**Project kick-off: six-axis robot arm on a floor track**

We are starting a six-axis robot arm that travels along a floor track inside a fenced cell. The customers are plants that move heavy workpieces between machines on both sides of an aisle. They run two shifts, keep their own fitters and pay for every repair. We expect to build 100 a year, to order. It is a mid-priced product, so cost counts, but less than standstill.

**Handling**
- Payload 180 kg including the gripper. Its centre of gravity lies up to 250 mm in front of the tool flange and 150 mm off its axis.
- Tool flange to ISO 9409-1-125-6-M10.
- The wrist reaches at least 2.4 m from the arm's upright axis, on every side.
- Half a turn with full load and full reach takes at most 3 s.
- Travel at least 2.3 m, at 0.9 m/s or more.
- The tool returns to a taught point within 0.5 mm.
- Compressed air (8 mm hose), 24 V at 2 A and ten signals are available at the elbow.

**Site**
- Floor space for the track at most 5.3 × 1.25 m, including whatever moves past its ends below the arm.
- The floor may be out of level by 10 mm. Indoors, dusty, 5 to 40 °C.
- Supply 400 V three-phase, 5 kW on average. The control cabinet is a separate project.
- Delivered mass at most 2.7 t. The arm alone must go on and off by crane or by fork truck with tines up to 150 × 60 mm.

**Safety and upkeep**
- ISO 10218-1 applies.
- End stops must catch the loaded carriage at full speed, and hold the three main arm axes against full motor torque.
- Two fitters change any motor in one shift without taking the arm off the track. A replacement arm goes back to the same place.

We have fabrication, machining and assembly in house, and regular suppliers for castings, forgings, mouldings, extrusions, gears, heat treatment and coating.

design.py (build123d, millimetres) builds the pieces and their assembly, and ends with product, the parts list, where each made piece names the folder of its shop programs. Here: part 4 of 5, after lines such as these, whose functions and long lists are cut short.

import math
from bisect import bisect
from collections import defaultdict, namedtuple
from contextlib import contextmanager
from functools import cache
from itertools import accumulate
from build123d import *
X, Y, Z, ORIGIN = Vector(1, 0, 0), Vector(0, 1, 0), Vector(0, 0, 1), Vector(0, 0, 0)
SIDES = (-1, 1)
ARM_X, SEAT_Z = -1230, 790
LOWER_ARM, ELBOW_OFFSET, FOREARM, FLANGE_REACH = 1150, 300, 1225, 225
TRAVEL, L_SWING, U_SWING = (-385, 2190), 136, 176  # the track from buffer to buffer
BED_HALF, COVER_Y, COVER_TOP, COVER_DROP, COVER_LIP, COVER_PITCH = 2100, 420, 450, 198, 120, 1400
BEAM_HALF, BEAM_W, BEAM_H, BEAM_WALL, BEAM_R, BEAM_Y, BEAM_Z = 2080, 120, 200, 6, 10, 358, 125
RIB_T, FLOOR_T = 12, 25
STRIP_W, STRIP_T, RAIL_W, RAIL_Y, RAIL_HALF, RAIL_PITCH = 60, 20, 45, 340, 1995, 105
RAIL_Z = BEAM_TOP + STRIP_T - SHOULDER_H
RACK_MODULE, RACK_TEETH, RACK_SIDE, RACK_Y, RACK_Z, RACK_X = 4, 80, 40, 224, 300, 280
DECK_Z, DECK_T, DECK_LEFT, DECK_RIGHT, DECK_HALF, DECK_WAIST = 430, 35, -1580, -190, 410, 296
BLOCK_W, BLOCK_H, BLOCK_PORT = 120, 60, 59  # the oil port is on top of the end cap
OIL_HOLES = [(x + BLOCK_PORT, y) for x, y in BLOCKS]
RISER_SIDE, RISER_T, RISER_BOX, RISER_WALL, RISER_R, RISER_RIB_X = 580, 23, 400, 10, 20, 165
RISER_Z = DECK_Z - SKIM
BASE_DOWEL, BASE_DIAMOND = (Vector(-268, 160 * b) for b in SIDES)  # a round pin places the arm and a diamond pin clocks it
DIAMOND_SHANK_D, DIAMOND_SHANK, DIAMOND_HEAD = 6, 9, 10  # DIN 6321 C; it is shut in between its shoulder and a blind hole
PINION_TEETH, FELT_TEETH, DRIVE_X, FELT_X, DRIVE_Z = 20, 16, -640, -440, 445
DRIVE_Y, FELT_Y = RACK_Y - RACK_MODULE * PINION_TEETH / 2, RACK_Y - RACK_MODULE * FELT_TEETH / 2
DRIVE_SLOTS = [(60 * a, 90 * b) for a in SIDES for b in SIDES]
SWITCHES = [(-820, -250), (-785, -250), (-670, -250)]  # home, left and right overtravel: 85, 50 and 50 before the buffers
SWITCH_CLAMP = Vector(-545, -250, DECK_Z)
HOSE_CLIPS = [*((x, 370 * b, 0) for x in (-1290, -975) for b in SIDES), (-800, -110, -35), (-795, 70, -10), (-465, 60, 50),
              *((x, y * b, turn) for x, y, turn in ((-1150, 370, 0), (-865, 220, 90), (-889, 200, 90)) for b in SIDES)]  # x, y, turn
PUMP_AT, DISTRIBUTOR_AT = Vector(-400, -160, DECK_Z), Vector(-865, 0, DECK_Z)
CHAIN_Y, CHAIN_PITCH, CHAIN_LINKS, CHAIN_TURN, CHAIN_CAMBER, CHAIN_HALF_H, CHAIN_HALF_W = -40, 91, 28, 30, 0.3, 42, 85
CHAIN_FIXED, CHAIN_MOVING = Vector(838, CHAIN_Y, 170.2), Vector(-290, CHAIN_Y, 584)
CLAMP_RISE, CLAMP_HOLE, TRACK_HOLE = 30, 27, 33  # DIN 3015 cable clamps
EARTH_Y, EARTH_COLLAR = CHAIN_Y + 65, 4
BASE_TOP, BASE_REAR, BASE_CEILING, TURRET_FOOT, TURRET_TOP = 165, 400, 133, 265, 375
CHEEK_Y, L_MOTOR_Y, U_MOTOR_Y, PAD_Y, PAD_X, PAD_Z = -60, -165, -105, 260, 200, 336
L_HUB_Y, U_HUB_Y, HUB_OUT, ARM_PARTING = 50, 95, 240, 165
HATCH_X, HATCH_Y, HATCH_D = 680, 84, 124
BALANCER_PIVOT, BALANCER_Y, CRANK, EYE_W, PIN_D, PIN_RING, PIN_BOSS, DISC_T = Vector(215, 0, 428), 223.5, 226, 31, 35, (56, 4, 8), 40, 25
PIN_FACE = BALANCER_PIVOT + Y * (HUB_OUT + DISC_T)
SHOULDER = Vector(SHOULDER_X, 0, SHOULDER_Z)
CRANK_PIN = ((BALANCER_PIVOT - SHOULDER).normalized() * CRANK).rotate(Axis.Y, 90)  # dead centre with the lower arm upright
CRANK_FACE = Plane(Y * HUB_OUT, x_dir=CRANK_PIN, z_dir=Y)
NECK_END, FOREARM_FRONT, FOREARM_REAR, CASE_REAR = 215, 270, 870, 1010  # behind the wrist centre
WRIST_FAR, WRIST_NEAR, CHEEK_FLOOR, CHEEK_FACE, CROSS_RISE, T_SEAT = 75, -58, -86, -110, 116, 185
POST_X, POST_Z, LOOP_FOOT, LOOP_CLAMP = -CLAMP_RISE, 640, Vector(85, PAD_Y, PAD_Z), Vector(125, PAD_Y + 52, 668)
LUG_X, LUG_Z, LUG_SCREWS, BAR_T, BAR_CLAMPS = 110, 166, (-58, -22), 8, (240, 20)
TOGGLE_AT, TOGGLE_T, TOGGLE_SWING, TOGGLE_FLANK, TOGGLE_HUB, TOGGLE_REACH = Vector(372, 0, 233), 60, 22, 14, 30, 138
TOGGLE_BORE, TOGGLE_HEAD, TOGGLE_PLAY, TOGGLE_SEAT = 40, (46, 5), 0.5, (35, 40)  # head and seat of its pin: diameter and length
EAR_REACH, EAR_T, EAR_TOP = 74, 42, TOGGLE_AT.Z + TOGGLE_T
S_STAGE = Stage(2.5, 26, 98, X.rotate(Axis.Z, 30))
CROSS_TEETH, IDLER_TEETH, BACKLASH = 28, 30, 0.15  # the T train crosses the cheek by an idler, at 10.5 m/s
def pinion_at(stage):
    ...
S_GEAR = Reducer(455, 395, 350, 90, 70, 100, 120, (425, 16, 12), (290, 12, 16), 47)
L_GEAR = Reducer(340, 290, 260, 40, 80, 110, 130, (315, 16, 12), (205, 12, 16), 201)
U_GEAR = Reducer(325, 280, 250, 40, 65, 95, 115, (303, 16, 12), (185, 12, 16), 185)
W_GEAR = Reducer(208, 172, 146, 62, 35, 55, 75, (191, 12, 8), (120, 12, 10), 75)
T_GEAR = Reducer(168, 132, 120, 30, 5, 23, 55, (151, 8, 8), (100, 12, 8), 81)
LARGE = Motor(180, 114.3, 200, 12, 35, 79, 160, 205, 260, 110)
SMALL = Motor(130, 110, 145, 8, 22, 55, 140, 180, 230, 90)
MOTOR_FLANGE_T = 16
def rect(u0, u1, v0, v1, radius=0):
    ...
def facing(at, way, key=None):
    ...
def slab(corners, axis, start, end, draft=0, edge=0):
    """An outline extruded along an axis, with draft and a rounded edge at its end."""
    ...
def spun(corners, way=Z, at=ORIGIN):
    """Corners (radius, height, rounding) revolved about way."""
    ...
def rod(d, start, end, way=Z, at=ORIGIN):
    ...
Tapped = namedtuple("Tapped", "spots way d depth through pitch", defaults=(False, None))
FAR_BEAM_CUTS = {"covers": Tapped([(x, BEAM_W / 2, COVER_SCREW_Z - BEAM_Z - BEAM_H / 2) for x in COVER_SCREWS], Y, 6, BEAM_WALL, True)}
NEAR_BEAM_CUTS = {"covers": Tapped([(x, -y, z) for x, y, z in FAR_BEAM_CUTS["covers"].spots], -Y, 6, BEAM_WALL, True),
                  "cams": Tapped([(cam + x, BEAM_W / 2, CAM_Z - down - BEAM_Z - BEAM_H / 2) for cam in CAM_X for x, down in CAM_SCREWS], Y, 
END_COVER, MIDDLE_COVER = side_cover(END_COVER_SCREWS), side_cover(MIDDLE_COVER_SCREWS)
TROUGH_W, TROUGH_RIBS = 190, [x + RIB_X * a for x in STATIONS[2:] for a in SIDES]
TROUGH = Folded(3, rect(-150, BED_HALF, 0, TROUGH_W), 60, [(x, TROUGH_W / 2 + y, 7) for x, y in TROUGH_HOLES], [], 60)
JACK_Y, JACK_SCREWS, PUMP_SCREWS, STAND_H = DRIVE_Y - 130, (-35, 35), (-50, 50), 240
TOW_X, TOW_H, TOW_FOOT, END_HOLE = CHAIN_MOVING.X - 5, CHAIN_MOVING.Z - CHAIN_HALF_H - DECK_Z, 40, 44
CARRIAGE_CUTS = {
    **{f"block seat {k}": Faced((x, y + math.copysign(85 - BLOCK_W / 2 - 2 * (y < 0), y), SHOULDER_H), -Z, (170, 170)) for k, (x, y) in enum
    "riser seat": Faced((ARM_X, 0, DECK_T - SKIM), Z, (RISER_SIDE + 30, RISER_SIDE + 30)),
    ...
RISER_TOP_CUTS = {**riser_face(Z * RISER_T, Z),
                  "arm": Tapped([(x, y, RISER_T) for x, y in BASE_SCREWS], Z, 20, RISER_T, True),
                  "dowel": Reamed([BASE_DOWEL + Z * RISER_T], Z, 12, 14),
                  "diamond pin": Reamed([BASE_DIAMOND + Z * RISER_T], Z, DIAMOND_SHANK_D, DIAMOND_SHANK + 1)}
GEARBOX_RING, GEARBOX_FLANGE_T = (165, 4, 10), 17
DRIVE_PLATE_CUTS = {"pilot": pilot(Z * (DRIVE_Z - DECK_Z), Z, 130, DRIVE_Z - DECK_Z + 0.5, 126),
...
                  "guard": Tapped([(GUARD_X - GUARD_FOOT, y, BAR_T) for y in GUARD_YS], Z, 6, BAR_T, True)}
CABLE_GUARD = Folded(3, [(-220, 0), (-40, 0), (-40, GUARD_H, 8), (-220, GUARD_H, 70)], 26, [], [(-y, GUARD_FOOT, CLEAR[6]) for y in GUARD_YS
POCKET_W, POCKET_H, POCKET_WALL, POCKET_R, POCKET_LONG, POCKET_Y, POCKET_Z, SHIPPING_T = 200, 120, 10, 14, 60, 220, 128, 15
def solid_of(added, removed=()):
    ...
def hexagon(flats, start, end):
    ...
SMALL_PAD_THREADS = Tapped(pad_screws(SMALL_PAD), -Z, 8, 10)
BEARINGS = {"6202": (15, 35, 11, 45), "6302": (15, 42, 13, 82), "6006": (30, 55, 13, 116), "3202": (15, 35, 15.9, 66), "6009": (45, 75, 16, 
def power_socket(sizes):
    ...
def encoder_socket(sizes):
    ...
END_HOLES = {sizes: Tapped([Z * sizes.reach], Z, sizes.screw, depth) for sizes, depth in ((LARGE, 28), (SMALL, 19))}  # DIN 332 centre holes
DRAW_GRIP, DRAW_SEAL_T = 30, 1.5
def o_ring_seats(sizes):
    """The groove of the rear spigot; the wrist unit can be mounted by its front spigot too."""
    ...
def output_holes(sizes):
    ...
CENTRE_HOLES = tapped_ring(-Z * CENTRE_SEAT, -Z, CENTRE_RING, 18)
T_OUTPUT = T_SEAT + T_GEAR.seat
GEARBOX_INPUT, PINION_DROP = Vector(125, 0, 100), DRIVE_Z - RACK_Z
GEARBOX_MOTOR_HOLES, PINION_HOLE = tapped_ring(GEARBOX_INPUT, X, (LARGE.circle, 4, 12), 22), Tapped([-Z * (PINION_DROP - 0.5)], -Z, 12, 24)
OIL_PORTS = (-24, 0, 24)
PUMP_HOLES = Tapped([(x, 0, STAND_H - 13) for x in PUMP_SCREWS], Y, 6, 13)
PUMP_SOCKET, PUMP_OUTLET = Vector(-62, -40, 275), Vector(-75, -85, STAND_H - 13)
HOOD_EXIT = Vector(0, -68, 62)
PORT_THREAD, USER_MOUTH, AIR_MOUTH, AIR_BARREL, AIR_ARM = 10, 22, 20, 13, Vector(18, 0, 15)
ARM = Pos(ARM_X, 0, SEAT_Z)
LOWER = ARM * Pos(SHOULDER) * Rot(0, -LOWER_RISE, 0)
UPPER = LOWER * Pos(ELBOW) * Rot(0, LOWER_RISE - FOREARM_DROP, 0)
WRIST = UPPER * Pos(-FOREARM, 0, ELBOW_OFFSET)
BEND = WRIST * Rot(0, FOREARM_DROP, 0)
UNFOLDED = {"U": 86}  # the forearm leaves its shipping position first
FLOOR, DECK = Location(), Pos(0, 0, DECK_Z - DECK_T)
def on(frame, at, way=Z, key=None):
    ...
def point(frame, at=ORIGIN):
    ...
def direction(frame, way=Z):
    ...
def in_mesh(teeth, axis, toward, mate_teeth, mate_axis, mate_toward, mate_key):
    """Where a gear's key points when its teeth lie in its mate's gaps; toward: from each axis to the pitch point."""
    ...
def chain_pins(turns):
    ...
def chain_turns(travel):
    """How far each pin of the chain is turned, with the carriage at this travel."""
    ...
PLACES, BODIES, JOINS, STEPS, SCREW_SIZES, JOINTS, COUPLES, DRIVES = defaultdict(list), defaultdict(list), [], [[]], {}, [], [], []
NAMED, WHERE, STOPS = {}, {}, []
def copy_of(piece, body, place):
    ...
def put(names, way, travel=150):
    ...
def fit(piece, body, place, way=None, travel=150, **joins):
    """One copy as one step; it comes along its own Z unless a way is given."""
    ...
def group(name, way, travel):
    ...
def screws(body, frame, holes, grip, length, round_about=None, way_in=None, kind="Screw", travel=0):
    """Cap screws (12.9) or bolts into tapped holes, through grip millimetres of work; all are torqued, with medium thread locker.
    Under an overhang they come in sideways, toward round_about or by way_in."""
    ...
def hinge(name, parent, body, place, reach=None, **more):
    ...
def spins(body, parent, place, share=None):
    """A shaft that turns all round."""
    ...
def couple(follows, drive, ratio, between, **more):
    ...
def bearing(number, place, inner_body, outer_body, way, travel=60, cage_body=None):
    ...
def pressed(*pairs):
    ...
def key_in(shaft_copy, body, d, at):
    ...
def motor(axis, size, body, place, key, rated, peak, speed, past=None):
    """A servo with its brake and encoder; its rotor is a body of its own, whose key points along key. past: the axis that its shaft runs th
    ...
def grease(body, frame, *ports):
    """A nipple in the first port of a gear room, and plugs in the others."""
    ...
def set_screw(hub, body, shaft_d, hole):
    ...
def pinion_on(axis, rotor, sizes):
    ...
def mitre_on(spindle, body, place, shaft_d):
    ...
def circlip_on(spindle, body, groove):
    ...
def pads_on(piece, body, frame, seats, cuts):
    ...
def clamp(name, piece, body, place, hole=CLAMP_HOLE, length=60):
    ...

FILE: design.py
def build_carriage():
    body = "carriage"
    JOINTS.append({"name": "track", "type": "slide", "on": "bed", "moves": body, "at": (ARM_X, RAIL_Y, RAIL_Z + 20), "axis": X, "range": TRAVEL})
    put([copy_of("Port O-ring", body, Pos(x, y, RAIL_Z + BLOCK_H - 0.6)) for x, y in OIL_HOLES], Z, 20)
    fit("Carriage plate", body, DECK)
    screws(body, DECK, CARRIAGE_CUTS["blocks"]._replace(d=12), -15, 30)
    with group("riser", Z, 200):  # MAG welded
        foot = fit("Riser foot", body, Pos(ARM_X, 0, RISER_Z))
        box = fit("Riser box", body, Pos(ARM_X, 0, RISER_Z + RISER_T), weld=foot)
        ribs = [fit("Riser rib", body, on(WHERE[box] * Rot(0, 0, turn), (RISER_BOX / 2, RISER_RIB_X * b + RIB_T / 2, 0), -Y), Z, weld=[foot, box]) for turn in range(0, 360, 90) for b in SIDES]
        top = fit("Riser top", body, Pos(ARM_X, 0, SEAT_Z - RISER_T), weld=[box, *ribs])
    screws(body, DECK, CARRIAGE_CUTS["riser"], RISER_T, 55, travel=400)
    fit("Dowel", body, on(ARM, BASE_DOWEL - Z * 14), press=top)
    fit("Diamond pin", body, on(ARM, BASE_DIAMOND - Z * DIAMOND_SHANK), press=top)  # it gives way toward the round pin

    stand = on(FLOOR, PUMP_AT, -Y)
    fit("Pump stand", body, stand, Z)
    screws(body, DECK, CARRIAGE_CUTS["stand"], PUMP_STAND.t, 20)
    pump = Pos(PUMP_AT - Y * PUMP_STAND.t)
    put([copy_of("Pump " + part, body, pump) for part in ("head", "tank", "panel", "gauge")], -Y)
    screws(body, pump, PUMP_HOLES, PUMP_STAND.t, 16)
    fit("Distributor", body, Pos(DISTRIBUTOR_AT))
    screws(body, DECK, CARRIAGE_CUTS["distributor"], 18, 30)
    for x, y in SWITCHES:
        fit("Proximity switch", body, Pos(x, y, DECK_Z))
    clamp("switch clamp", "Switch cable clamp", body, on(FLOOR, SWITCH_CLAMP, Z, Y))
    for x, y, turn in HOSE_CLIPS:
        fit("Hose clip", body, Pos(x, y, DECK_Z) * Rot(0, 0, turn))

    def on_rack(x, teeth):
        return Y.rotate(Axis.Z, math.degrees((x - RACK_X) / (RACK_MODULE * teeth / 2)))

    felt = on(FLOOR, (FELT_X, FELT_Y, RACK_Z + 5.2), Z, on_rack(FELT_X, FELT_TEETH))
    STEPS[-1].append({"put": [copy_of("Felt axle", body, Pos(FELT_X, FELT_Y, DECK_Z)), copy_of("Felt pinion", "felt pinion", felt)], "path": [-Z * 40, -Y * 100]})
    spins("felt pinion", body, felt)
    couple("felt pinion", "track", 360 / (math.pi * RACK_MODULE * FELT_TEETH), ["Felt pinion-1", "Rack-1"])
    for x, y in OIL_HOLES:
        fit("Oil elbow", body, on(FLOOR, (x, y, DECK_Z), Z, X.rotate(Axis.Z, (-70 if x > ARM_X else 20) * math.copysign(1, y))))
    fit("Oil elbow", body, on(FLOOR, (FELT_X, FELT_Y, DECK_Z), Z, -Y))

    drive = Pos(DRIVE_X, DRIVE_Y, DRIVE_Z)
    output, shaft_end = on(drive, ORIGIN, Z, on_rack(DRIVE_X, PINION_TEETH)), on(drive, GEARBOX_INPUT, -X, -Y)
    fit("Drive plate", body, Pos(DRIVE_X, DRIVE_Y, DECK_Z))
    put([copy_of("Washer", body, drive * Pos(x, y, 0)) for x, y in DRIVE_SLOTS], Z)
    screws(body, DECK, CARRIAGE_CUTS["drive"], DRIVE_Z - DECK_Z + 2.5, 35)
    jack = fit("Jack block", body, Pos(DRIVE_X, JACK_Y, DECK_Z + 10))
    screws(body, DECK, CARRIAGE_CUTS["jack"], 20, 35)
    fit("Lock nut", body, on(WHERE[jack], JACK_CUTS["jack"].spots[0], -Y), travel=30)
    screws(body, WHERE[jack], JACK_CUTS["jack"], 12.5, 45, kind="Bolt")
    put([copy_of("Gearbox", body, drive), copy_of("Gearbox output", "track pinion", output), copy_of("Gearbox input", "track rotor", shaft_end)], Z, 200)
    screws(body, WHERE["Drive plate-1"], DRIVE_PLATE_CUTS["gearbox"], GEARBOX_FLANGE_T, 30)
    fit("Track pinion", "track pinion", output * Pos(0, 0, -PINION_DROP), -Z, 90, press="Gearbox output-1")
    fit("Keeper disc", "track pinion", on(output, -Z * PINION_DROP, -Z), travel=30)
    screws("track pinion", output, PINION_HOLE, 5.5, 25)
    spins("track pinion", body, output)
    motor("track", "Large", body, on(drive, GEARBOX_INPUT, -X, Z), -Y, 4400, 11000, 1000)
    screws(body, drive, GEARBOX_MOTOR_HOLES, MOTOR_FLANGE_T, 35)
    couple("track pinion", "track", 360 / (math.pi * RACK_MODULE * PINION_TEETH), ["Track pinion-1", "Rack-1"])
    couple("track rotor", "track pinion", 10, ["Gearbox input-1", "Gearbox output-1"], unit=True)


def build_chain():
    tow = on(FLOOR, (TOW_X, CHAIN_Y, DECK_Z), X)
    fit("Tow bracket", "carriage", tow, Z)
    screws("carriage", DECK, CARRIAGE_CUTS["tow"], TOW_BRACKET.t, 20)
    fit("Moving chain end", "carriage", Pos(CHAIN_MOVING))
    screws("carriage", tow, TOW_CUTS["chain"], 6, 12)
    fit("Fixed chain end", "bed", Pos(CHAIN_FIXED))
    screws("bed", FLOOR, Tapped([(TROUGH_RIBS[2], CHAIN_Y + TRACK_HOLE * b, BEAM_Z) for b in SIDES], Z, 6, 0), TROUGH.t + 6, 20)
    turns = chain_turns(0)
    for k, ((x, z), heading) in enumerate(zip(chain_pins(turns), accumulate(turns))):
        name = copy_of("Chain link", f"link {k + 1}", Pos(x, CHAIN_Y, z) * Rot(0, -heading, 0))
        STEPS[-1].append({"put": [name], "in_place": "opened"})  # its cheeks spring over the pins
        hinge(f"pin {k + 1}", f"link {k}" if k else "bed", f"link {k + 1}", on(FLOOR, (x, CHAIN_Y, z), -Y), (-turns[k], CHAIN_TURN - turns[k]), limp=True)
    for b, beam, cuts in zip(SIDES, ("Near beam-1", "Far beam-1"), (NEAR_BEAM_CUTS, FAR_BEAM_CUTS)):
        for k in (-1, 0, 1):
            fit("End cover" if k else "Middle cover", "bed", on(FLOOR, (COVER_PITCH * k, COVER_Y * b, COVER_TOP), -Y * b, -X * b), Y * b)
        screws("bed", WHERE[beam], cuts["covers"], END_COVER.t, 12)


# ======================================================================== Assembly of the arm
def reducer(kind, case, carrier, source, way, travel=150, by_front=False, **more):
    """Case, carrier and input of one reducer, each as (body, place), with the O-ring on the spigot that it is mounted by."""
    with group(f"{kind} reducer {len(PLACES[kind + ' reducer case']) + 1}", way, travel):
        parts = put([copy_of(f"{kind} reducer {part}", *where) for part, where in {"case": case, "carrier": carrier, "input": source, **more}.items()], way)
        seat = o_ring_seats({"S": S_GEAR, "L": L_GEAR, "U": U_GEAR, "Wrist": W_GEAR, "T": T_GEAR}[kind])[by_front]
        STEPS[-1].append({"put": [copy_of(kind + " O-ring", case[0], case[1] * Pos(0, 0, seat))], "in_place": "opened"})
    return parts[:3]


def build_pedestal():
    face = on(ARM, Z * BASE_TOP, -Z)
    hinge("S", "carriage", "turret", ARM * Pos(0, 0, BASE_TOP), (-180, 180))
    with group("pedestal", Z, 200):
        with group("S gearing", Z, 200):
            _, carrier, source = reducer("S", ("turret", face), ("carriage", face), ("S input", face), Z)
            centre = fit("Centre gear", "S input", ARM * Pos(0, 0, BASE_TOP + CENTRE_SEAT))
            screws("S input", face, CENTRE_HOLES, 25, 40)
            with group("turret", Z, 200):
                turret = fit("Turret", "turret", ARM)
                fit("S seal", "turret", on(ARM, Z * (TURRET_CEILING + 14), -Z), press=turret)
            screws("turret", ARM, TURRET_CUTS["S case"], S_GEAR.seat - S_GEAR.front, 50)
        fit("Base", "carriage", ARM, -Z)
        screws("carriage", face, output_holes(S_GEAR), BASE_TOP - BASE_CEILING, 60)
    screws("carriage", WHERE["Riser top-1"], RISER_TOP_CUTS["arm"], 30, 55, point(ARM))  # to torque them, the turret is swung 45 degrees each way, before its motor goes in
    NAMED["base earth"] = fit("Earth stud", "carriage", on(ARM, BASE_EARTH, X), travel=200)
    pivot = on(ARM, TOGGLE_AT, Z, -X)
    for b, seat in zip(SIDES, EAR_SEATS):
        pad = fit("Small stop pad", "carriage", ARM * seat.location, X.rotate(Axis.Z, -TOGGLE_SWING * b), 200)
        screws("carriage", WHERE[pad], SMALL_PAD_THREADS, EAR_T, 50)
        STOPS.append({"joint": "S stop", "at": -TOGGLE_SWING * b, "between": ["Stop toggle-1", pad]})
    fit("Stop toggle", "S stop", pivot, X, 200)
    fit("Toggle pin", "carriage", on(pivot, Z * (TOGGLE_T + TOGGLE_PLAY), -Z), Z, press="Base-1")
    hinge("S stop", "carriage", "S stop", pivot * Pos(0, 0, TOGGLE_T / 2), (-TOGGLE_SWING, TOGGLE_SWING))
    grease("turret", ARM, TURRET_CUTS["S grease"])
    fit("Cable post", "turret", on(ARM, (POST_X, 0, TURRET_TOP), -X, -Y), Z)
    screws("turret", ARM, TURRET_CUTS["post"], CABLE_POST.t, 20)
    clamp("axis clamp", "Main cable clamp", "turret", on(ARM, (POST_X, 0, POST_Z), X, Y))
    fit("Loop post", "turret", on(ARM, (LOOP_CLAMP.X + LOOP_POST.t, LOOP_FOOT.Y, LOOP_FOOT.Z), -X, Z), Y)
    screws("turret", ARM, TURRET_CUTS["loop post"], LOOP_POST.t, 20)
    clamp("high clamp", "Arm cable clamp", "turret", on(ARM, LOOP_CLAMP, -X, Z))
    with group("S motor", Z, 150):
        key = in_mesh(S_STAGE.pinion, Z, -S_STAGE.way, S_STAGE.wheel, Z, S_STAGE.way, X)
        pinion = pinion_on("S", motor("S", "Large", "turret", on(ARM, S_MOTOR, -Z, S_STAGE.way), key, 4000, 10000, 125), LARGE)
    screws("turret", ARM, TURRET_CUTS["S motor"], MOTOR_FLANGE_T, 35)
    spins("S input", "turret", ARM * Pos(0, 0, BASE_TOP + S_GEAR.seat))
    couple("S input", "S", S_GEAR.ratio, [source, carrier], unit=True)
    couple("S rotor", "S input", S_STAGE.wheel / S_STAGE.pinion, [pinion, centre])

def build_panel():
    panel = on(ARM, (BASE_REAR, 0, PANEL_Z), X)
    with group("panel", X, 260):
        fit("Connector panel", "carriage", panel)
        for kind, x in zip(("Power", "Signal"), SOCKETS):
            fit(kind + " socket", "carriage", panel * Pos(x, 0, PANEL_T))
        screws("carriage", panel, PANEL_CUTS["sockets"], 5, 10)
        for piece, (x, y) in zip(("Air inlet", "User socket"), USER_PORTS):
            fit(piece, "carriage", panel * Pos(x, y, PANEL_T))
        shelf = fit("Clamp shelf", "carriage", on(panel, -Y * SHELF_DROP, Y), -X)
        screws("carriage", panel, PANEL_CUTS["shelf"], SHELF.t, 10)
        clamp("base clamp", "Main cable clamp", "carriage", WHERE[shelf] * Pos(0, SHELF_REACH, SHELF.t))
    screws("carriage", ARM, BASE_CUTS["panel"], PANEL_T, 16)
    with group("battery lid", X, 150):  # the cells are changed without pulling a plug
        lid = fit("Battery lid", "carriage", panel * Pos(0, 0, PANEL_T))
        for x, y in BOARD_SCREWS:
            fit("Standoff", "carriage", on(WHERE[lid], (x, y, HATCH_T), -Z), X, press=lid)
        board = on(WHERE[lid], Z * (HATCH_T - STANDOFF), -Z)
        fit("Battery board", "carriage", board)
        screws("carriage", board, Tapped([(x, y, 0) for x, y in BOARD_SCREWS], Z, 3, 0), BOARD_T, 8)
    screws("carriage", panel, PANEL_CUTS["lid"], HATCH_T, 8)
    for kind in ("Power", "Signal"):
        fit(kind + " hood", "carriage", WHERE[kind + " socket-1"], clamp=kind + " socket-1")  # held by its locking clip
    fit("Connector guard", "carriage", ARM * Pos(0, 0, BOX_TOP), X, 200)
    screws("carriage", ARM, BASE_CUTS["guard"], PANEL_T, 12)


def main_drive(axis, sizes, body, housing, frame, at, motor_y, cuts, parts, ratings):
    """Seal and motor of the L or U axis."""
    fit("Input seal", body, on(frame, at + Y * (motor_y + 18), Y), -Y, press=housing)
    grease(body, frame, cuts[axis + " grease"])
    with group(axis + " motor", -Y, 150):
        rotor = motor(axis, "Large", body, on(frame, at + Y * motor_y, Y, -Z if axis == "L" else Z), direction(frame, X), *ratings)
    screws(body, frame, cuts[axis + " motor"], MOTOR_FLANGE_T, 35)
    fit("Sealing washer", axis + " rotor", WHERE[rotor] * Pos(0, 0, LARGE.reach + DRAW_GRIP), travel=320)
    screws(axis + " rotor", WHERE[rotor], END_HOLES[LARGE], DRAW_GRIP + DRAW_SEAL_T, 50, travel=320)
    couple(axis + " rotor", axis, -sizes.ratio, [parts[2], parts[1]], unit=True)


def hub_o_ring(seat):
    fit("Hub O-ring", "lower arm", on(LOWER, seat.at - seat.way * seat.depth / 2, seat.way), travel=200)


def cable_bush(name, place, cuts):
    NAMED[name] = fit("Cable bush", "lower arm", place * Pos(0, 0, cuts["bush"].spots[0][2]))
    screws("lower arm", place, cuts["bush"], 7, 16)


def build_lower_arm():
    body, face, output = "lower arm", on(ARM, SHOULDER + Y * L_HUB_Y, Y), on(LOWER, Y * L_HUB_Y, Y)
    hinge("L", "turret", body, on(ARM, SHOULDER, -Y), (0, L_SWING), after=UNFOLDED)
    parts = reducer("L", ("turret", face), (body, output), ("L rotor", face), Y, 400)
    screws("turret", ARM, TURRET_CUTS["L case"], L_GEAR.seat - L_GEAR.front, 50)
    main_drive("L", L_GEAR, "turret", "Turret-1", ARM, SHOULDER, L_MOTOR_Y, TURRET_CUTS, parts, (5400, 13500, 115))
    pads_on("Large stop pad", "turret", ARM, L_PAD_SEATS, TURRET_CUTS)
    with group("lower arm", Y, 300):
        fit("Lower arm", body, LOWER)
        for hub in "LU":
            hub_o_ring(LOWER_ARM_CUTS[hub + " carrier seal"])
        pads_on("Elbow stop pad", body, LOWER, U_PAD_SEATS, LOWER_ARM_CUTS)
    screws(body, output, output_holes(L_GEAR), HUB_FLOOR, 60)
    fit("Hatch", body, on(LOWER, (HATCH_X, HATCH_Y, 0), -Y))
    screws(body, LOWER, LOWER_ARM_CUTS["hatch"], HATCH_T, 12)

    face, output = on(UPPER, Y * U_HUB_Y, Y), on(LOWER, ELBOW + Y * U_HUB_Y, Y)
    hinge("U", body, "upper arm", face, (0, U_SWING))
    with group("elbow", -Y, 300):
        housing = fit("Elbow housing", "upper arm", UPPER)
        parts = reducer("U", ("upper arm", face), (body, output), ("U rotor", face), Y, 250)
        screws("upper arm", UPPER, ELBOW_CUTS["U case"], U_GEAR.seat - U_GEAR.front, 50)
    screws(body, output, output_holes(U_GEAR), HUB_FLOOR, 60)
    main_drive("U", U_GEAR, "upper arm", housing, UPPER, ORIGIN, U_MOTOR_Y, ELBOW_CUTS, parts, (4900, 12250, 125))
    for hub in "LU":
        seat = LOWER_ARM_CUTS[hub + " cap seal"]
        hub_o_ring(seat)
        fit("Hub cap", body, on(LOWER, seat.at, Y), travel=200)
        screws(body, LOWER, LOWER_ARM_CUTS[hub + " cap"], HUB_CAP_T, 16)
    cover, crank = on(LOWER, ELBOW + Y * HUB_OUT, Y), LOWER * CRANK_FACE.location
    fit("Elbow cover", body, cover)
    screws(body, LOWER, LOWER_ARM_CUTS["cover"], COVER_T, 16)
    cable_bush("U bush", cover, ELBOW_COVER_CUTS)
    fit("Crank disc", body, crank)
    screws(body, LOWER, LOWER_ARM_CUTS["crank"], DISC_T - 12, 30)
    cable_bush("L bush", crank, CRANK_DISC_CUTS)

    line = on(FLOOR, BALANCER_ENDS[0], Y, (BALANCER_ENDS[1] - BALANCER_ENDS[0]).normalized())
    STEPS[-1].append({"put": [copy_of("Balancer cylinder", "balancer", line), copy_of("Balancer rod", "balancer rod", line)],
                      "turn": {"at": BALANCER_ENDS[1], "axis": -Y, "angle": 28}, "path": [X * 80, X.rotate(Axis.Y, -28) * 900]})  # it is charged once it is pinned
    for owner, frame, at, holes in (("turret", ARM, PIN_FACE, TURRET_CUTS["pin"]), (body, crank, CRANK_AT, CRANK_DISC_CUTS["pin"])):
        pin = fit("Balancer pin", owner, on(frame, at + holes.way * PIN_HEAD, -holes.way), Y)
        screws(owner, frame, holes, PIN_HEAD, 25)
        circlip_on(pin, owner, PIN_CUTS["circlip"])
    hinge("balancer", "turret", "balancer", line)
    JOINTS.append({"name": "balancer rod", "type": "slide", "on": "balancer", "moves": "balancer rod", "at": point(line, X * 200), "axis": direction(line, X)})


BALANCER_ENDS = (point(ARM, BALANCER_PIVOT + Y * BALANCER_Y), point(LOWER, CRANK_PIN + Y * BALANCER_Y))
BALANCER_LENGTH = (BALANCER_ENDS[1] - BALANCER_ENDS[0]).length
PISTON_D, PISTON_ROD = 45, 25


def balancer_eye(at):
    return [rod(74, -11, 11, Z, at), rod(46, -EYE_W / 2, EYE_W / 2, Z, at)]


def make_balancer_cylinder():  # twin tube: the piston sweeps 236 cm3 of gas through four ports into the jacket of 690 cm3; the room behind it breathes. At 25 MPa of gas the outer tube bears 176 MPa
    jacket = spun([(26, 56), (36, 56), (36, 131), (41.5, 147), (41.5, 300), (26, 300)], X)
    valve = facing(X * 70, Y) * hexagon(14, 39, 50)  # for charging
    return solid_of([*balancer_eye(ORIGIN), slab(rect(24, 50, -24, 24), Z, -10, 10), spun([(0, 44), (42, 44, 8), (42, 130, 6), (47.5, 146, 6), (47.5, 314, 6), (0, 314)], X), valve],
                    [rod(PIN_D + 0.03, -EYE_W, EYE_W), rod(PISTON_D, 54, 300, X), rod(PISTON_ROD + 0.06, 290, 314, X), jacket,
                     *(rod(5, -30, 30, way, X * 297) for way in (Y, Z)), rod(4, 40, 56, X, Z * 17)])


def make_balancer_rod():
    eye = X * BALANCER_LENGTH
    return solid_of([*balancer_eye(eye), rod(PISTON_ROD, -290, -40, X, eye), rod(21, -42, -24, X, eye), rod(PISTON_D - 0.06, -301, -285, X, eye)], [rod(PIN_D + 0.03, -EYE_W, EYE_W, Z, eye)])


def cross_cartridge(name, body, owner, place, seat, share=None):
    """A short shaft in its sleeve, with a mitre gear inside; place is the mitre's apex. The sleeve is pressed in by its flange before the spur gear goes on."""
    out = direction(place)
    with group(name, out, 120):
        sleeve = fit("Bearing sleeve", owner, on(place, Z * (SLEEVE_FRONT + SLEEVE_LONG), -Z))
        first = bearing("6202", place * Pos(0, 0, SLEEVE_FRONT), body, owner, -out, cage_body=share)
        spindle = fit("Cross shaft", body, place * Pos(0, 0, INNER_FRONT))
        for inner, outer in (first, bearing("6202", place * Pos(0, 0, SLEEVE_FRONT + SLEEVE_LONG - 11), body, owner, out)):
            pressed((inner, spindle), (outer, sleeve))
        pressed((sleeve, seat))
        fit("Small spacer", body, place * Pos(0, 0, MITRE_BACK), -out)
        for at in CROSS_SHAFT.keys:
            key_in(spindle, body, 15, at)
        mitre = mitre_on(spindle, body, place, 15)
        if owner == "wrist":
            inner, outer = bearing("6912", place * Pos(0, 0, -CHEEK_FLOOR - 13), owner, "bend", -out, 100)
            pressed((inner, sleeve), (outer, "Bend body-1"))
    spur = fit("Cross gear", body, place * Pos(0, 0, SLEEVE_FRONT + SLEEVE_LONG))
    circlip_on(spindle, body, *CROSS_SHAFT.grooves)
    spins(body, owner, place * Pos(0, 0, SLEEVE_FRONT), share)
    return mitre, spur


def cross_idler(key):
    body, place = "T idler", on(BEND, IDLER_AT - Y * IDLER_COLLAR, -Y, key)
    pin = fit("Idler pin", "bend", on(BEND, IDLER_AT + Y * IDLER_SEAT, -Y), press="Bend body-1")
    with group("idler", -Y, 60):
        idler = fit("Idler gear", body, place * Pos(0, 0, -IDLER_GEAR.blank.inside[0][1]))
        inner, outer = bearing("3202", place, "bend", body, -Y, cage_body="T idler with B")
        STEPS[-1].append({"put": [copy_of("Bore circlip", body, WHERE[idler] * Pos(0, 0, IDLER_GROOVE.at + 0.05))], "in_place": "opened"})
    pressed((inner, pin), (outer, idler))
    circlip_on(pin, "bend", IDLER_PIN_CUTS["circlip"])
    spins(body, "bend", place, "T idler with B")
    return idler


def build_wrist():
    back = direction(WRIST, X)
    hinge("R", "upper arm", "wrist", on(WRIST, X * NECK_END, X), (-360, 360), after=UNFOLDED)
    hinge("B", "wrist", "bend", on(WRIST, Y * WRIST_FAR, -Y), (-14, 246), after=UNFOLDED)
    hinge("T", "bend", "flange", on(BEND, Z * T_OUTPUT), (-360, 360))
    upper_key = in_mesh(20, -Y, Z, 20, Z, -Y, X)
    idler_key = in_mesh(IDLER_TEETH, Y, Z, CROSS_TEETH, Y, -Z, upper_key)
    lower_key = in_mesh(CROSS_TEETH, Y, Z, IDLER_TEETH, Y, -Z, idler_key)
    keys = {"R": Y, "B": in_mesh(30, back, Y, 30, Y, back, back), "T": in_mesh(20, back, -Y, 20, -Y, back, lower_key)}
    lines = {axis: on(FLOOR, point(WRIST), back, key) for axis, key in keys.items()}

    forearm = fit("Forearm", "upper arm", WRIST, -back)
    for seat in (FOREARM_CUTS["front seal"], FOREARM_CUTS["rear seal"]):
        fit("Tube seal", "upper arm", on(WRIST, seat.at - seat.way * seat.depth, seat.way), press=forearm)
    with group("wrist", -back, 900):
        housing = fit("Wrist housing", "wrist", WRIST)
        for seat in (WRIST_CUTS["R seal"], WRIST_CUTS["B seal"]):
            fit("Carrier O-ring", "wrist", on(WRIST, seat.at - seat.way * seat.depth / 2, seat.way), travel=30)
        with group("long shafts", back, 250):
            middle = fit("Middle tube", "B tube", lines["B"] * Pos(0, 0, MIDDLE_FRONT))
            fit("Steady bush", "B tube", lines["B"] * Pos(0, 0, STEADY_AT), travel=500, press=middle)
            with group("quill", -back, 200):
                quill = fit("Bearing quill", "wrist", lines["B"] * Pos(0, 0, QUILL_FRONT), press=housing)
                inner, outer = bearing("6006", WHERE[quill], "B tube", "wrist", -back)
            pressed((inner, middle), (outer, quill))
            fit("Large spacer", "B tube", lines["B"] * Pos(0, 0, LARGE_MITRE_BACK), -back)
            key_in(middle, "B tube", 30, MIDDLE_TUBE.keys[0])
            b_mitre = mitre_on(middle, "B tube", lines["B"], 30)
            fit("Needle bearing", "B tube", lines["B"] * Pos(0, 0, MIDDLE_FRONT), -back, press=middle)
            with group("inner shaft", -back, 1000):
                core = fit("Inner shaft", "T shaft", lines["T"] * Pos(0, 0, INNER_FRONT))
                for piece, at in (("Thrust washer", THRUST_WASHER_T + SPACER_T), ("Thrust bearing", THRUST_WASHER_T), ("Thrust washer", 0)):
                    fit(piece, "B tube" if at > THRUST_WASHER_T else "T shaft", lines["T"] * Pos(0, 0, MITRE_BACK + at), -back)
                key_in(core, "T shaft", 15, INNER_SHAFT.keys[0])
                t_mitre = mitre_on(core, "T shaft", lines["T"], 15)
        with group("R gearing", back, 900):
            face = on(WRIST, X * NECK_END, -X)
            _, r_carrier, r_input = reducer("Wrist", ("upper arm", face), ("wrist", face), ("R tube", face), back)
            with group("outer tube", back, 100):
                tube = fit("Outer tube", "R tube", lines["R"] * Pos(0, 0, OUTER_FRONT))
                key_in(tube, "R tube", 45, OUTER_TUBE.keys[0])
        screws("wrist", WRIST, WRIST_CUTS["R output"], W_GEAR.rear, 90)
    screws("upper arm", WRIST, FOREARM_CUTS["case"], W_GEAR.seat - W_GEAR.front, 45, point(WRIST))
    wheels, seat = {}, (forearm, "upper arm")
    for axis, body, spindle, sizes, number, at in (("R", "R tube", tube, OUTER_TUBE, "6009", R_PLANE - R_WHEEL.start), ("B", "B tube", middle, MIDDLE_TUBE, "6006", B_PLANE - B_WHEEL.start),
                                                   ("T", "T shaft", core, INNER_SHAFT, "6302", T_PLANE - T_WHEEL.start)):
        if sizes.grooves:
            circlip_on(spindle, body, sizes.grooves[0])
        inner, outer = bearing(number, lines[axis] * Pos(0, 0, at - BEARINGS[number][2]), body, seat[1], back, 150)  # by a tool that bears on both rings
        pressed((inner, spindle), (outer, seat[0]))
        key_in(spindle, body, sizes.d, sizes.keys[1])
        wheels[axis] = fit(axis + " wheel", body, lines[axis] * Pos(0, 0, at))
        spins(body, "upper arm" if axis == "R" else "wrist", lines[axis] * Pos(0, 0, NECK_END))
        seat = (wheels[axis], body)
    set_screw(wheels["R"], "R tube", R_WHEEL.shaft, R_WHEEL_CUTS["set screw"])
    set_screw(wheels["B"], "B tube", B_WHEEL.shaft, B_WHEEL_CUTS["set screw"])
    circlip_on(core, "T shaft", INNER_SHAFT.grooves[1])
    grease("upper arm", WRIST, *(FOREARM_CUTS[port + " grease"] for port in R_PORTS))
    NAMED["wheels"], NAMED["keys"] = wheels, keys

    with group("bend", Z, 300):
        cheek = fit("Bend body", "bend", BEND)
        fit("Cheek seal", "bend", on(BEND, Y * B_SEAL_FLOOR, -Y), press=cheek)
        grease("bend", BEND, *(BEND_LOCK[port + " grease"] for port in T_PORTS))
    with group("B gearing", Y, 200):
        face = on(WRIST, Y * WRIST_FAR, -Y)
        _, b_carrier, b_input = reducer("Wrist", ("bend", on(BEND, Y * WRIST_FAR, -Y)), ("wrist", face), ("B input", face), Y, by_front=True)
        with group("B shaft", -Y, 100):
            stub = fit("B shaft", "B input", on(WRIST, Y * LARGE_MITRE_FLOOR, Y), press=b_input)
            for cut in B_SHAFT_CUTS.values():
                key_in(stub, "B input", *cut)
            b_driven = mitre_on(stub, "B input", on(WRIST, ORIGIN, Y), 30)
    screws("wrist", WRIST, WRIST_CUTS["B output"], W_GEAR.rear, 90)
    screws("bend", BEND, BEND_CUTS["B case"], W_GEAR.seat - W_GEAR.front, 35)
    spins("B input", "bend", on(WRIST, Y * B_SEAT, Y))
    fit("Wrist cap", "bend", on(BEND, Y * B_SEAT, Y))
    screws("bend", BEND, BEND_CUTS["cap"], 10, 20)
    grease("bend", WHERE["Wrist cap-1"], CAP_CUTS["grease"])
    lower = cross_cartridge("lower cartridge", "T lower cross", "wrist", on(BEND, ORIGIN, -Y, lower_key), housing)
    upper = cross_cartridge("upper cartridge", "T upper cross", "bend", on(BEND, Z * CROSS_RISE, -Y, upper_key), "Bend body-1", "T upper cross with B")
    idler = cross_idler(idler_key)
    for owner, frame, hole in (("wrist", WRIST, WRIST_LOCK["set screw"]), ("bend", BEND, BEND_LOCK["set screw"])):
        fit("Set screw", owner, on(frame, Vector(hole.spots[0]) + hole.way * (8 - hole.depth), hole.way), travel=40)
    for piece, port in (("Grease nipple", WRIST_CUTS["grease inlet"]), ("Grease plug", WRIST_CUTS["grease outlet"])):
        fit(piece, "wrist", on(WRIST, port.spots[0], port.way), travel=12)
    fit("Cheek cover", "bend", on(BEND, Y * CHEEK_FACE, -Y))
    screws("bend", BEND, BEND_CUTS["cover"], 7, 16)
    grease("bend", WHERE["Cheek cover-1"], CHEEK_COVER_CUTS["grease"])
    face = on(BEND, Z * T_OUTPUT)
    with group("T gearing", Z, 150):
        _, t_carrier, t_input = reducer("T", ("bend", face), ("flange", face), ("T input", face), Z, bearing=("T input with B", face))
        t_driven = mitre_on(t_input, "T input", on(BEND, Z * CROSS_RISE), 15)
    screws("bend", BEND, BEND_CUTS["T case"], T_GEAR.seat - T_GEAR.front - 8, 25)
    spins("T input", "bend", face * Pos(0, 0, -43), "T input with B")
    with group("tool flange", Z, 150):
        flange = fit("Tool flange", "flange", on(BEND, Z * (FLANGE_REACH - 20)))
        fit("Flange O-ring", "flange", on(WHERE[flange], Z * (FLANGE_SOCKET + HUB_SEAL_DEPTH / 2), -Z), travel=30)
    screws("flange", face, output_holes(T_GEAR), 8, 20)

    couple("R tube", "R", -W_GEAR.ratio, [r_input, r_carrier], unit=True)
    couple("B input", "B", -W_GEAR.ratio, [b_input, b_carrier], unit=True)
    couple("B tube", "B input", -1 - 1 / W_GEAR.ratio, [b_mitre, b_driven])  # 1:1 mitres; the input's turn is counted from the bend body, which turns too
    couple("T input", "T", T_GEAR.ratio, [t_input, t_carrier], unit=True)
    couple("T upper cross", "T input", -1, [upper[0], t_driven])
    couple("T idler", "T upper cross", -CROSS_TEETH / IDLER_TEETH, [idler, upper[1]])
    couple("T lower cross", "T idler", -IDLER_TEETH / CROSS_TEETH, [lower[1], idler])
    couple("T shaft", "T lower cross", -1, [t_mitre, lower[0]])
    couple("T idler with B", "B", CROSS_TEETH / IDLER_TEETH, [idler, lower[1]])
    couple("T upper cross with B", "T idler with B", -IDLER_TEETH / CROSS_TEETH, [upper[1], idler])
    couple("T input with B", "T upper cross with B", -1, [t_driven, upper[0]])


def build_upper_arm():
    body, back = "upper arm", direction(WRIST, X)
    # The spigot centres the forearm. The pin only clocks it: its lands lie along the bolt circle, and it gives way toward the spigot
    fit("Diamond pin", body, on(UPPER, ELBOW_CUTS["dowel"].spots[0] + X * DIAMOND_SHANK, -X, X.cross(FOREARM_DOWEL)), press="Elbow housing-1")
    fit("Steady pin", body, on(UPPER, STEADY_PIN_AT - X * STEADY_PIN_SEAT[1], X), press="Elbow housing-1")
    with group("forearm", -back, 200):
        build_wrist()
    for b in SIDES:
        holes = ELBOW_CUTS["forearm"]._replace(spots=sorted((spot for spot in ELBOW_CUTS["forearm"].spots if (spot.Y + 1) * b > 0), key=lambda spot: abs(spot.Y)))
        for spot in holes.spots:
            STEPS[-1].append({"put": [copy_of("Washer", body, on(UPPER, spot - X * FOREARM_FLANGE_T, -X))], "path": [-back * 20, Y * b * 450]})
        screws(body, UPPER, holes, FOREARM_FLANGE_T + WASHER_T, 40, way_in=[Y * b * 450])
    for axis, shaft_body, sockets, ratings in (("T", "T shaft", Y, (750, 1900, 265, "R")), ("B", "B tube", Y, (1000, 2400, 175, "R")), ("R", "R tube", -Y, (1150, 2800, 182))):
        stage = WRIST_STAGES[axis]
        way = direction(UPPER, stage.way)
        with group(axis + " motor", back, 130):
            key = in_mesh(stage.pinion, back, -way, stage.wheel, back, way, NAMED["keys"][axis])
            pinion = pinion_on(axis, motor(axis, "Small", body, on(UPPER, CASE_REAR_AT + pinion_at(stage), -X, sockets), key, *ratings), SMALL)
            if axis == "R":
                _, outer = bearing("6202", WHERE[pinion] * Pos(0, 0, PINIONS[axis].end - 11), body, "R rotor", -back)
                pressed((outer, pinion))
        screws(body, UPPER, ELBOW_CUTS[axis + " motor"], MOTOR_FLANGE_T, 30)
        for follower, source in [(axis + " rotor", shaft_body)] + [(axis + " rotor with R", "R")] * (axis != "R"):
            couple(follower, source, stage.wheel / stage.pinion, [pinion, NAMED["wheels"][axis]])
    grease(body, UPPER, ELBOW_CUTS["case grease"], ELBOW_CUTS["case top grease"])
    fit("User gland", body, on(UPPER, USER_GLAND, -Y))
    bar = UPPER * Pos(LUG_X, 0, LUG_Z)
    fit("Cable bar", body, bar)
    screws(body, UPPER, ELBOW_CUTS["lug"], BAR_T, 20)
    fit("Cable guard", body, on(bar, (GUARD_X, 0, BAR_T), -X, -Y), direction(bar))
    screws(body, bar, CABLE_BAR_CUTS["guard"], CABLE_GUARD.t, 10)
    clamp("far clamp", "Arm cable clamp", body, bar * Pos(0, BAR_CLAMPS[0], BAR_T))
    clamp("near clamp", "Branch cable clamp", body, bar * Pos(0, BAR_CLAMPS[1], BAR_T))
    outlet = on(UPPER, (OUTLET_AT[0], OUTLET_Y, OUTLET_AT[1]), -Y)
    with group("outlet", -Y, 100):
        fit("Outlet plate", body, outlet)
        fit("Air outlet", body, on(outlet, Y * OUTLETS[2], -Z, -Y))
        for piece, y in zip(("User socket", "Port cap", "Air port cap"), OUTLETS):
            fit(piece, body, outlet * Pos(0, y, PANEL_T))
    screws(body, UPPER, ELBOW_CUTS["outlet"], PANEL_T, 12)


def build_shipping_brackets():
    for k, (a, b) in enumerate((a, b) for b in SIDES for a in SIDES):
        pad = on(ARM, (PAD_X * a, PAD_Y * b, PAD_Z), Z, X * b)
        with group(f"shipping bracket {k + 1}", Y * b, 300):  # MAG welded
            foot = fit("Shipping foot", "turret", on(pad, ORIGIN, Y))
            struts = [fit("Shipping strut", "turret", on(pad, X * (17 * side - RIB_T / 2), X), Y * b, weld=foot) for side in SIDES]
            pocket = fit("Fork pocket", "turret", pad * Pos(0, POCKET_Y, POCKET_Z), weld=struts)
            fit("Lifting eye", "turret", on(pad, (0, POCKET_Y + 55, POCKET_Z + POCKET_H / 2), -Y), Z, weld=pocket)
    for side in ("near", "far"):
        screws("turret", ARM, TURRET_CUTS[side + " brackets"], SHIPPING_T, 40)


# ======================================================================== Wiring
# The controller stands in a cabinet of its own. It holds the main switch and a breaker or fuse for each rail:
#   3 x 400 V from seven servo amplifiers, 21 A rated and 52 A for a second (S, L, U), 7.8 and 19 A (R, B, T),
#     12 and 29 A (track: its gearbox takes only 19 and 48 Nm of the motor): a motor cable for each large motor, one for the wrist
#   24 V from the brake board, 1 A a brake: arm brake cable, track motor cable; the stop circuit opens both contactors and drops all brakes
#   5 V, 0.15 A an encoder, and its serial pair: arm encoder cable, track encoder cable; with 5 m more to the cabinet the farthest encoder has 4.83 V
#   3.6 V from the battery board in the base (track: from its amplifier): the encoders' turn counters, by a third pair in each encoder cable
#   24 V from the I/O board, 1 A: oil pump and its level switch; home switch; two overtravel switches, each with a breaking and a making
#     output that the stop circuit compares, so that a broken wire or a dead switch stops the track too
#   24 V, 2 A, and ten signals for the tool, and air at 6 bar: user cable and hose, to the outlet plate on the elbow
# All that is not power runs in screened cables of twisted pairs. The screens are bonded to the shells of their plugs and sockets, and so go on through the base's panel.
ARM_AXES = "SLURBT"
POWER_CORES = (("U", "red"), ("V", "white"), ("W", "blue"), ("PE", "green-yellow"), ("brake+", "orange"), ("brake-", "black"))
ENCODER_CORES = (("5V", "red"), ("0V", "black"), ("data+", "blue"), ("data-", "white"), ("BAT+", "orange"), ("BAT-", "grey"))
USER_CORES = [("tool 24V", "red 1 mm2", 2), ("tool 0V", "blue 1 mm2", 2), *((f"tool signal {k}", "violet", 0.1) for k in range(1, 11))]
AIR_HOSE = {"kind": "PU air hose", "d": 8}


def power_cores(axis):
    """Net, colour, mm2 and amps for each pin of a motor's plug."""
    phase = (1.5, 7.8) if axis in "RBT" else (4, 12 if axis == "track" else 21)
    return [("PE" if net == "PE" else f"{axis} {net}", colour, *((0.5, 1) if "brake" in net else (phase[0], 0) if net == "PE" else phase)) for net, colour in POWER_CORES]


def base_pin(axis_number, pin):
    """Socket and contact in the base for a pin of a motor's plug: the brakes go by the signal socket."""
    return ("power", str(4 * axis_number + pin)) if pin <= 4 else ("signal", str(20 + 2 * axis_number + pin))


def encoder_cores(axis, first=0, count=4):
    """The cores of an encoder in the track's cables; those of its supply are thicker."""
    return [[f"{axis} {net}", "", str(first + k), colour + " 0.5 mm2" * (k < 3), 0.15 if k < 3 else 0.01] for k, (net, colour) in enumerate(ENCODER_CORES[:count], 1)]


def end_on(copy, by, at, out, **more):
    return {"on": copy, "by": by, "at": point(WHERE[copy], at), "out": direction(WHERE[copy], out), **more}


def earthed(stud_name, out):
    return end_on(NAMED[stud_name], "ring M6", Z * EARTH_COLLAR, out, row=direction(WHERE[NAMED[stud_name]]))


def held(copy, at=Z * CLAMP_RISE, along=Y):
    return {"by": copy, "at": point(WHERE[copy], at), "along": direction(WHERE[copy], along)}


def motor_plugs(axis, frame, power_exit, encoder_exit):
    sizes, how = SMALL if axis in "RBT" else LARGE, {"fitted_in_place": True, "keyed": "coded insert and marker sleeve"}
    return {axis + " power": end_on(NAMED[axis + " motor"], "M23 6", power_socket(sizes), X, exit=direction(frame, power_exit.normalized()), **how),
            axis + " encoder": end_on(NAMED[axis + " encoder"], "M17 6", encoder_socket(sizes), X, exit=direction(frame, encoder_exit.normalized()), **how)}


HEAVY_DUTY = {"power": ("heavy-duty 25", 40), "signal": ("heavy-duty 40", 10)}  # inserts, and the amps of their contacts

def arm_harness():
    ends = {name: end_on(f"{name.title()} socket-1", by, -Z * 12, -Z, on="Connector panel-1", drawn=f"{name.title()} socket-1", amps=amps, keyed="coding pins") for name, (by, amps) in HEAVY_DUTY.items()}
    ends.update({name: end_on(socket, "M23 12", -Z * PORT_THREAD, -Z, on=seat, drawn=socket, fitted_in_place=True)
                 for name, socket, seat in (("user out", "User socket-1", "Outlet plate-1"), ("user in", "User socket-2", "Connector panel-1"))})
    ends.update({"air in": end_on("Air inlet-1", "fitting", -Z * PORT_THREAD, -Z), "air out": end_on("Air outlet-1", "fitting", AIR_ARM, X)})
    ends.update(battery={"board": "Battery board-1", "ref": "J1"}, earth=earthed("base earth", Y),
                jackets={"by": "strip", "body": "carriage", "at": point(ARM, (290, 45, 95)), "along": Vector(2, 1, 1).normalized()})
    beside = S_STAGE.way.cross(Z)
    for axis, *ways in (("S", ARM, beside, beside), ("L", ARM, X, X + Y), ("U", UPPER, X + Y, X + Y), ("R", UPPER, X - Z, X - Z * 2), ("B", UPPER, X - Z / 2, X - Z), ("T", UPPER, X + Z / 2, X)):
        ends.update(motor_plugs(axis, *ways))
    holds = {name: held(NAMED[name]) for name in ("base clamp", "axis clamp", "high clamp", "far clamp", "near clamp")}
    holds["base clamp"]["after"] = "@panel"
    holds.update({name: held(NAMED[name], Z * 10, Z) for name in ("L bush", "U bush")}, gland=held("User gland-1", Z * 7, Z))
    holds.update({name: {"at": point(frame, at), "along": direction(frame, along.normalized())} for name, frame, at, along in (
        ("S fork", ARM, (190, -40, 560), X), ("L fork", ARM, CABLE_HOLE - Y * 215, Y), ("U fork", UPPER, (LUG_X, -45, LUG_Z + BAR_T + CLAMP_RISE), Y))})
    tool = [[net, str(k), str(k), colour, amps] for k, (net, colour, amps) in enumerate(USER_CORES, 1)]
    wires = [["PE", "power.25", "earth.1", "4 mm2 PTFE 600 V green-yellow"], *([net, "user in." + pin, "user out." + pin, colour + " PTFE", amps] for net, pin, _, colour, amps in tool[:2])]
    cables = [{**AIR_HOSE, "from": "air in", "to": "air out"},
              *({"kind": f"{len(cores)}x0.14 screened twisted-pair robot cable", "d": d, "from": "user in", "to": "user out", "cores": cores} for cores, d in ((tool[2:8], 5), (tool[8:], 4.4)))]
    for n, axis in enumerate(ARM_AXES):
        wires += [[net, ".".join(base_pin(n, k)), f"{axis} power.{k}", f"{size} mm2 PTFE 600 V {colour}", amps] for k, (net, colour, size, amps) in enumerate(power_cores(axis), 1)]
        tails = [(f"{axis} {net}", f"signal.{4 * n + k}") for k, (net, _) in enumerate(ENCODER_CORES[:4], 1)] + [(f"{axis}_BAT", f"battery.{2 * n + 1}"), ("GND", f"battery.{2 * n + 2}")]
        cores = []
        for k, ((net, pin), (_, colour)) in enumerate(zip(tails, ENCODER_CORES), 1):
            size, amps = (0.34, 0.15) if k < 3 else (0.14, 0.01 if k < 5 else 0.001)
            wires.append([net, pin, f"jackets.{6 * n + k}", f"{size} mm2 PTFE {colour}", amps])
            cores.append([net, str(6 * n + k), str(k), f"{colour} {size} mm2", amps])
        cables.append({"kind": "6x0.14 screened twisted-pair robot cable", "d": 5.5, "from": "jackets", "to": axis + " encoder", "cores": cores})

    sleeved = [["power", 240, "base clamp"], ["signal", 120, "jackets"], ["battery", 200, "jackets"], ["jackets", 110, "base clamp"], ["user in", 275, "base clamp"], ["gland", 250, point(UPPER, (-215, -30, 105)), "user out"],
               # For 500 mm along the S axis the wires lie untied in a wide sleeve, and each takes the half turn by itself: 360 degrees a metre, which the encoder cables bear
               ["base clamp", 765, point(ARM, (70, 0, 66)), point(ARM, (0, 0, 150)), point(ARM, (0, 0, 400)), "axis clamp"],
               ["axis clamp", 605, point(ARM, (30, 40, 760)), point(ARM, (200, 220, 740)), "high clamp", 575, point(ARM, (-190, 420, 640)),
                "L bush", 1280, point(LOWER, (130, 170, 0)), point(LOWER, (LOWER_ARM - 130, 170, 0)), "U bush", 550, point(UPPER, (55, 460, 100)), "far clamp", 224, "near clamp", 65, "U fork"],
               ["axis clamp", 335, point(ARM, (50, -25, 710)), point(ARM, (110, -35, 600)), "S fork", 190, "S encoder"],
               ["axis clamp", 580, point(ARM, (28, -22, 712)), point(ARM, (52, -42, 640)), point(ARM, (20, -70, 560)), point(ARM, (-160, -140, 485)), "L fork", 250, "L encoder"],
               ["far clamp", 310, "B power"], ["far clamp", 245, "B encoder"], ["far clamp", 280, "T power"], ["far clamp", 215, "T encoder"],
               ["U fork", 255, "R encoder"], ["U fork", 340, "U encoder"], ["U fork", 425, point(UPPER, (40, -140, 190)), point(UPPER, (-110, -200, 140)), "gland"]]
    guarded = [["S fork", 230, "S power"], ["L fork", 165, "L power"], ["U fork", 335, "R power"], ["U fork", 228, "U power"]]
    bare = [["power", 230, "earth"], ["air in", 275, "base clamp"], ["gland", 320, point(UPPER, (-210, -5, 120)), point(UPPER, (-255, -60, 125)), "air out"]]
    runs = [{"via": via, "cover": cover} for cover, ways in (("sleeve", sleeved), ("grey conduit 17", guarded)) for via in ways] + bare
    return {"name": "Arm", "after": NAMED["near clamp"], "ends": ends, "holds": holds, "runs": runs, "wires": wires, "cables": cables}


def track_harness():
    switches = {name: end_on(f"Proximity switch-{k}", "M12 4", Z * 22, Z, keyed="marker sleeve", fitted_in_place=True) for k, name in enumerate(("home", "left limit", "right limit"), 1)}
    ends = {"cabinet": {"by": "open", "at": (TROUGH_RIBS[0] - 120, CHAIN_Y, BEAM_Z + TROUGH.t + CLAMP_RISE), "out": X},
            "earth": earthed("bed earth", -X), "pump": end_on("Pump head-1", "M12 4", PUMP_SOCKET, -X, keyed="marker sleeve", fitted_in_place=True), **switches, **motor_plugs("track", FLOOR, -X, -X - Y)}
    ends.update({name: end_on(f"{name.title()} hood-1", by, HOOD_EXIT, -Y, on=f"{name.title()} socket-1", drawn=f"{name.title()} hood-1", amps=amps, keyed="coding pins", fitted_in_place=True)
                 for name, (by, amps) in HEAVY_DUTY.items()})
    ends.update(user=end_on("User socket-2", "M23 12", Z * USER_MOUTH, Z, fitted_in_place=True), air=end_on("Air inlet-1", "fitting", Z * AIR_MOUTH, Z))
    holds = {name: held(NAMED[name]) for name in ("inlet clamp", "trough clamp", "switch clamp")}
    holds.update({name: held(name.capitalize() + " chain end-1", -X * 88, X) for name in ("fixed", "moving")})

    def arm_cores(axes, pins, size):
        return [[net, "", base_pin(ARM_AXES.index(axis), k)[1], f"{colour} {size} mm2", amps] for axis in axes for k, (net, colour, _, amps) in enumerate(power_cores(axis), 1) if k in pins]

    def io_cores(name, amps, count):
        return [[f"{name} {net}", "", pin, colour, amps] for net, pin, colour in (("24V", "1", "brown"), ("0V", "3", "blue"), ("NO", "4", "black"), ("NC", "2", "white"))[:count]]

    track_cores = [[net, "", str(k), f"{colour} {size} mm2", amps] for k, (net, colour, size, amps) in enumerate(power_cores("track"), 1)]
    lines = [*(("4x6 screened robot cable 600 V", 13.9, "power", arm_cores(axis, range(1, 5), 6)) for axis in "SLU"), ("12x1.5 screened robot cable 600 V", 13.5, "power", arm_cores("RBT", range(1, 5), 1.5)),
             ("12x0.5 robot cable", 9, "signal", arm_cores(ARM_AXES, (5, 6), 0.5)), ("12x0.5 screened robot cable", 10, "user", [[net, "", str(k), colour, amps] for k, (net, colour, amps) in enumerate(USER_CORES, 1)]),
             ("24x0.25 screened twisted-pair robot cable", 13, "signal", [core for n, axis in enumerate(ARM_AXES) for core in encoder_cores(axis, 4 * n)]),
             ("6x4 screened robot cable 600 V", 13.5, "track power", track_cores), ("6x0.25 screened twisted-pair robot cable", 6.6, "track encoder", encoder_cores("track", count=6)),
             ("3x0.5 robot cable", 5.2, "pump", io_cores("pump", 1, 3)), *(("4x0.25 robot cable", 4.8, name, io_cores(name, 0.05, 4)) for name in switches)]
    for terminal, core in enumerate((core for *_, cores in lines for core in cores), 1):
        core[1] = str(terminal)
    runs = [{"via": ["cabinet", 120, "inlet clamp", 213, "trough clamp", 648, "fixed"], "cover": "ties"}, {"via": ["fixed", CHAIN_LINKS * CHAIN_PITCH + 152, "moving"], "chain": True},
            {"via": ["moving", 530, "power"], "cover": "ties"}, ["moving", 540, "signal"], ["moving", 605, "user"], ["moving", 640, "air"],
            ["moving", 450, (-540, 70, 660), "track power"], ["moving", 450, (-490, 10, 660), "track encoder"], ["moving", 400, (-580, -120, 650), "pump"],
            ["moving", 340, (-520, -150, 520), "switch clamp"], ["switch clamp", 320, "home"], ["switch clamp", 280, "left limit"], ["switch clamp", 250, "right limit"], ["inlet clamp", 225, "earth"]]
    return {"name": "Track", "ends": ends, "holds": holds, "runs": runs, "wires": [["PE", f"cabinet.{terminal + k}", to, "6 mm2 flex green-yellow"] for k, to in enumerate(("earth.1", "power.25"), 1)],
            "cables": [{"kind": kind, "d": d, "from": "cabinet", "to": to, "cores": cores} for kind, d, to, cores in lines] + [{**AIR_HOSE, "from": "cabinet", "to": "air"}]}


def oil_line(name, first, last, *via):
    holds = {clip: held(clip, Z * 7, X) for clip in via if isinstance(clip, str)}
    return {"name": name, "ends": {"in": first, "out": last}, "holds": holds, "runs": [["in", *via, "out"]], "after": "Oil elbow-5",
            "cables": [{"kind": "PA oil hose", "d": 4, "from": "in", "to": "out"}]}


def harnesses():
    def port(k, side):
        return end_on("Distributor-1", "fitting", (OIL_PORTS[k], 30 * side, 9), Y * side)

    def elbow(k):
        return end_on(f"Oil elbow-{k}", "fitting", (16, 0, 7), X)

    return [arm_harness(), track_harness(),
            oil_line("Oil feed", end_on("Pump head-1", "fitting", PUMP_OUTLET, -X), port(2, -1), 450, (-640, -215, 560), "Hose clip-5", 100),
            oil_line("Oil to the felt pinion", port(2, 1), elbow(5), 71, "Hose clip-6", 370, (-640, 10, 440), "Hose clip-7", 130),
            *(oil_line(f"Oil to block {k}", port(1, b), elbow(k), 191, f"Hose clip-{k + 9}", 210, f"Hose clip-{k + 2}", 176, f"Hose clip-{k + 7}", 141, f"Hose clip-{k}", 130)
              for k, b in zip((1, 2), SIDES)),
            *(oil_line(f"Oil to block {k}", port(0, b), elbow(k), 171, f"Hose clip-{k + 9}", 135) for k, b in zip((3, 4), SIDES))]


def show():
    axes = ("track", "S", "L", "U", "R", "B", "T")
    poses = [(0, 0, 0, 0, 0, 0, 0), (180, 20, 55, 70, 0, 130, 0), (360, 80, 100, 105, 0, 175, 90), (1250, 10, 60, 95, 70, 150, 180),
             (2130, -100, 95, 90, 0, 175, -90), (1400, -60, 70, 80, -30, 130, -140), (700, -30, 50, 70, -60, 90, -180), (0, 0, 0, 0, 0, 0, 0)]
    rest, frames, steps = chain_turns(0), [], 16
    for first, last in zip(poses, poses[1:]):
        for k in range(1, steps + 1):
            share = (1 - math.cos(math.pi * k / steps)) / 2
            move = {axis: a + (b - a) * share for axis, a, b in zip(axes, first, last)}
            move.update({f"pin {n + 1}": turn - rest[n] for n, turn in enumerate(chain_turns(move["track"]))})
            frames.append({"move": move, "seconds": 1.4 / steps, "steady": True})
    return frames


# ======================================================================== Parts list
WHITE, BLUE, OCHRE, BLACK = "#dcd6c8 paint", "#1c469a paint", "#a8813f paint", "#151517 paint"
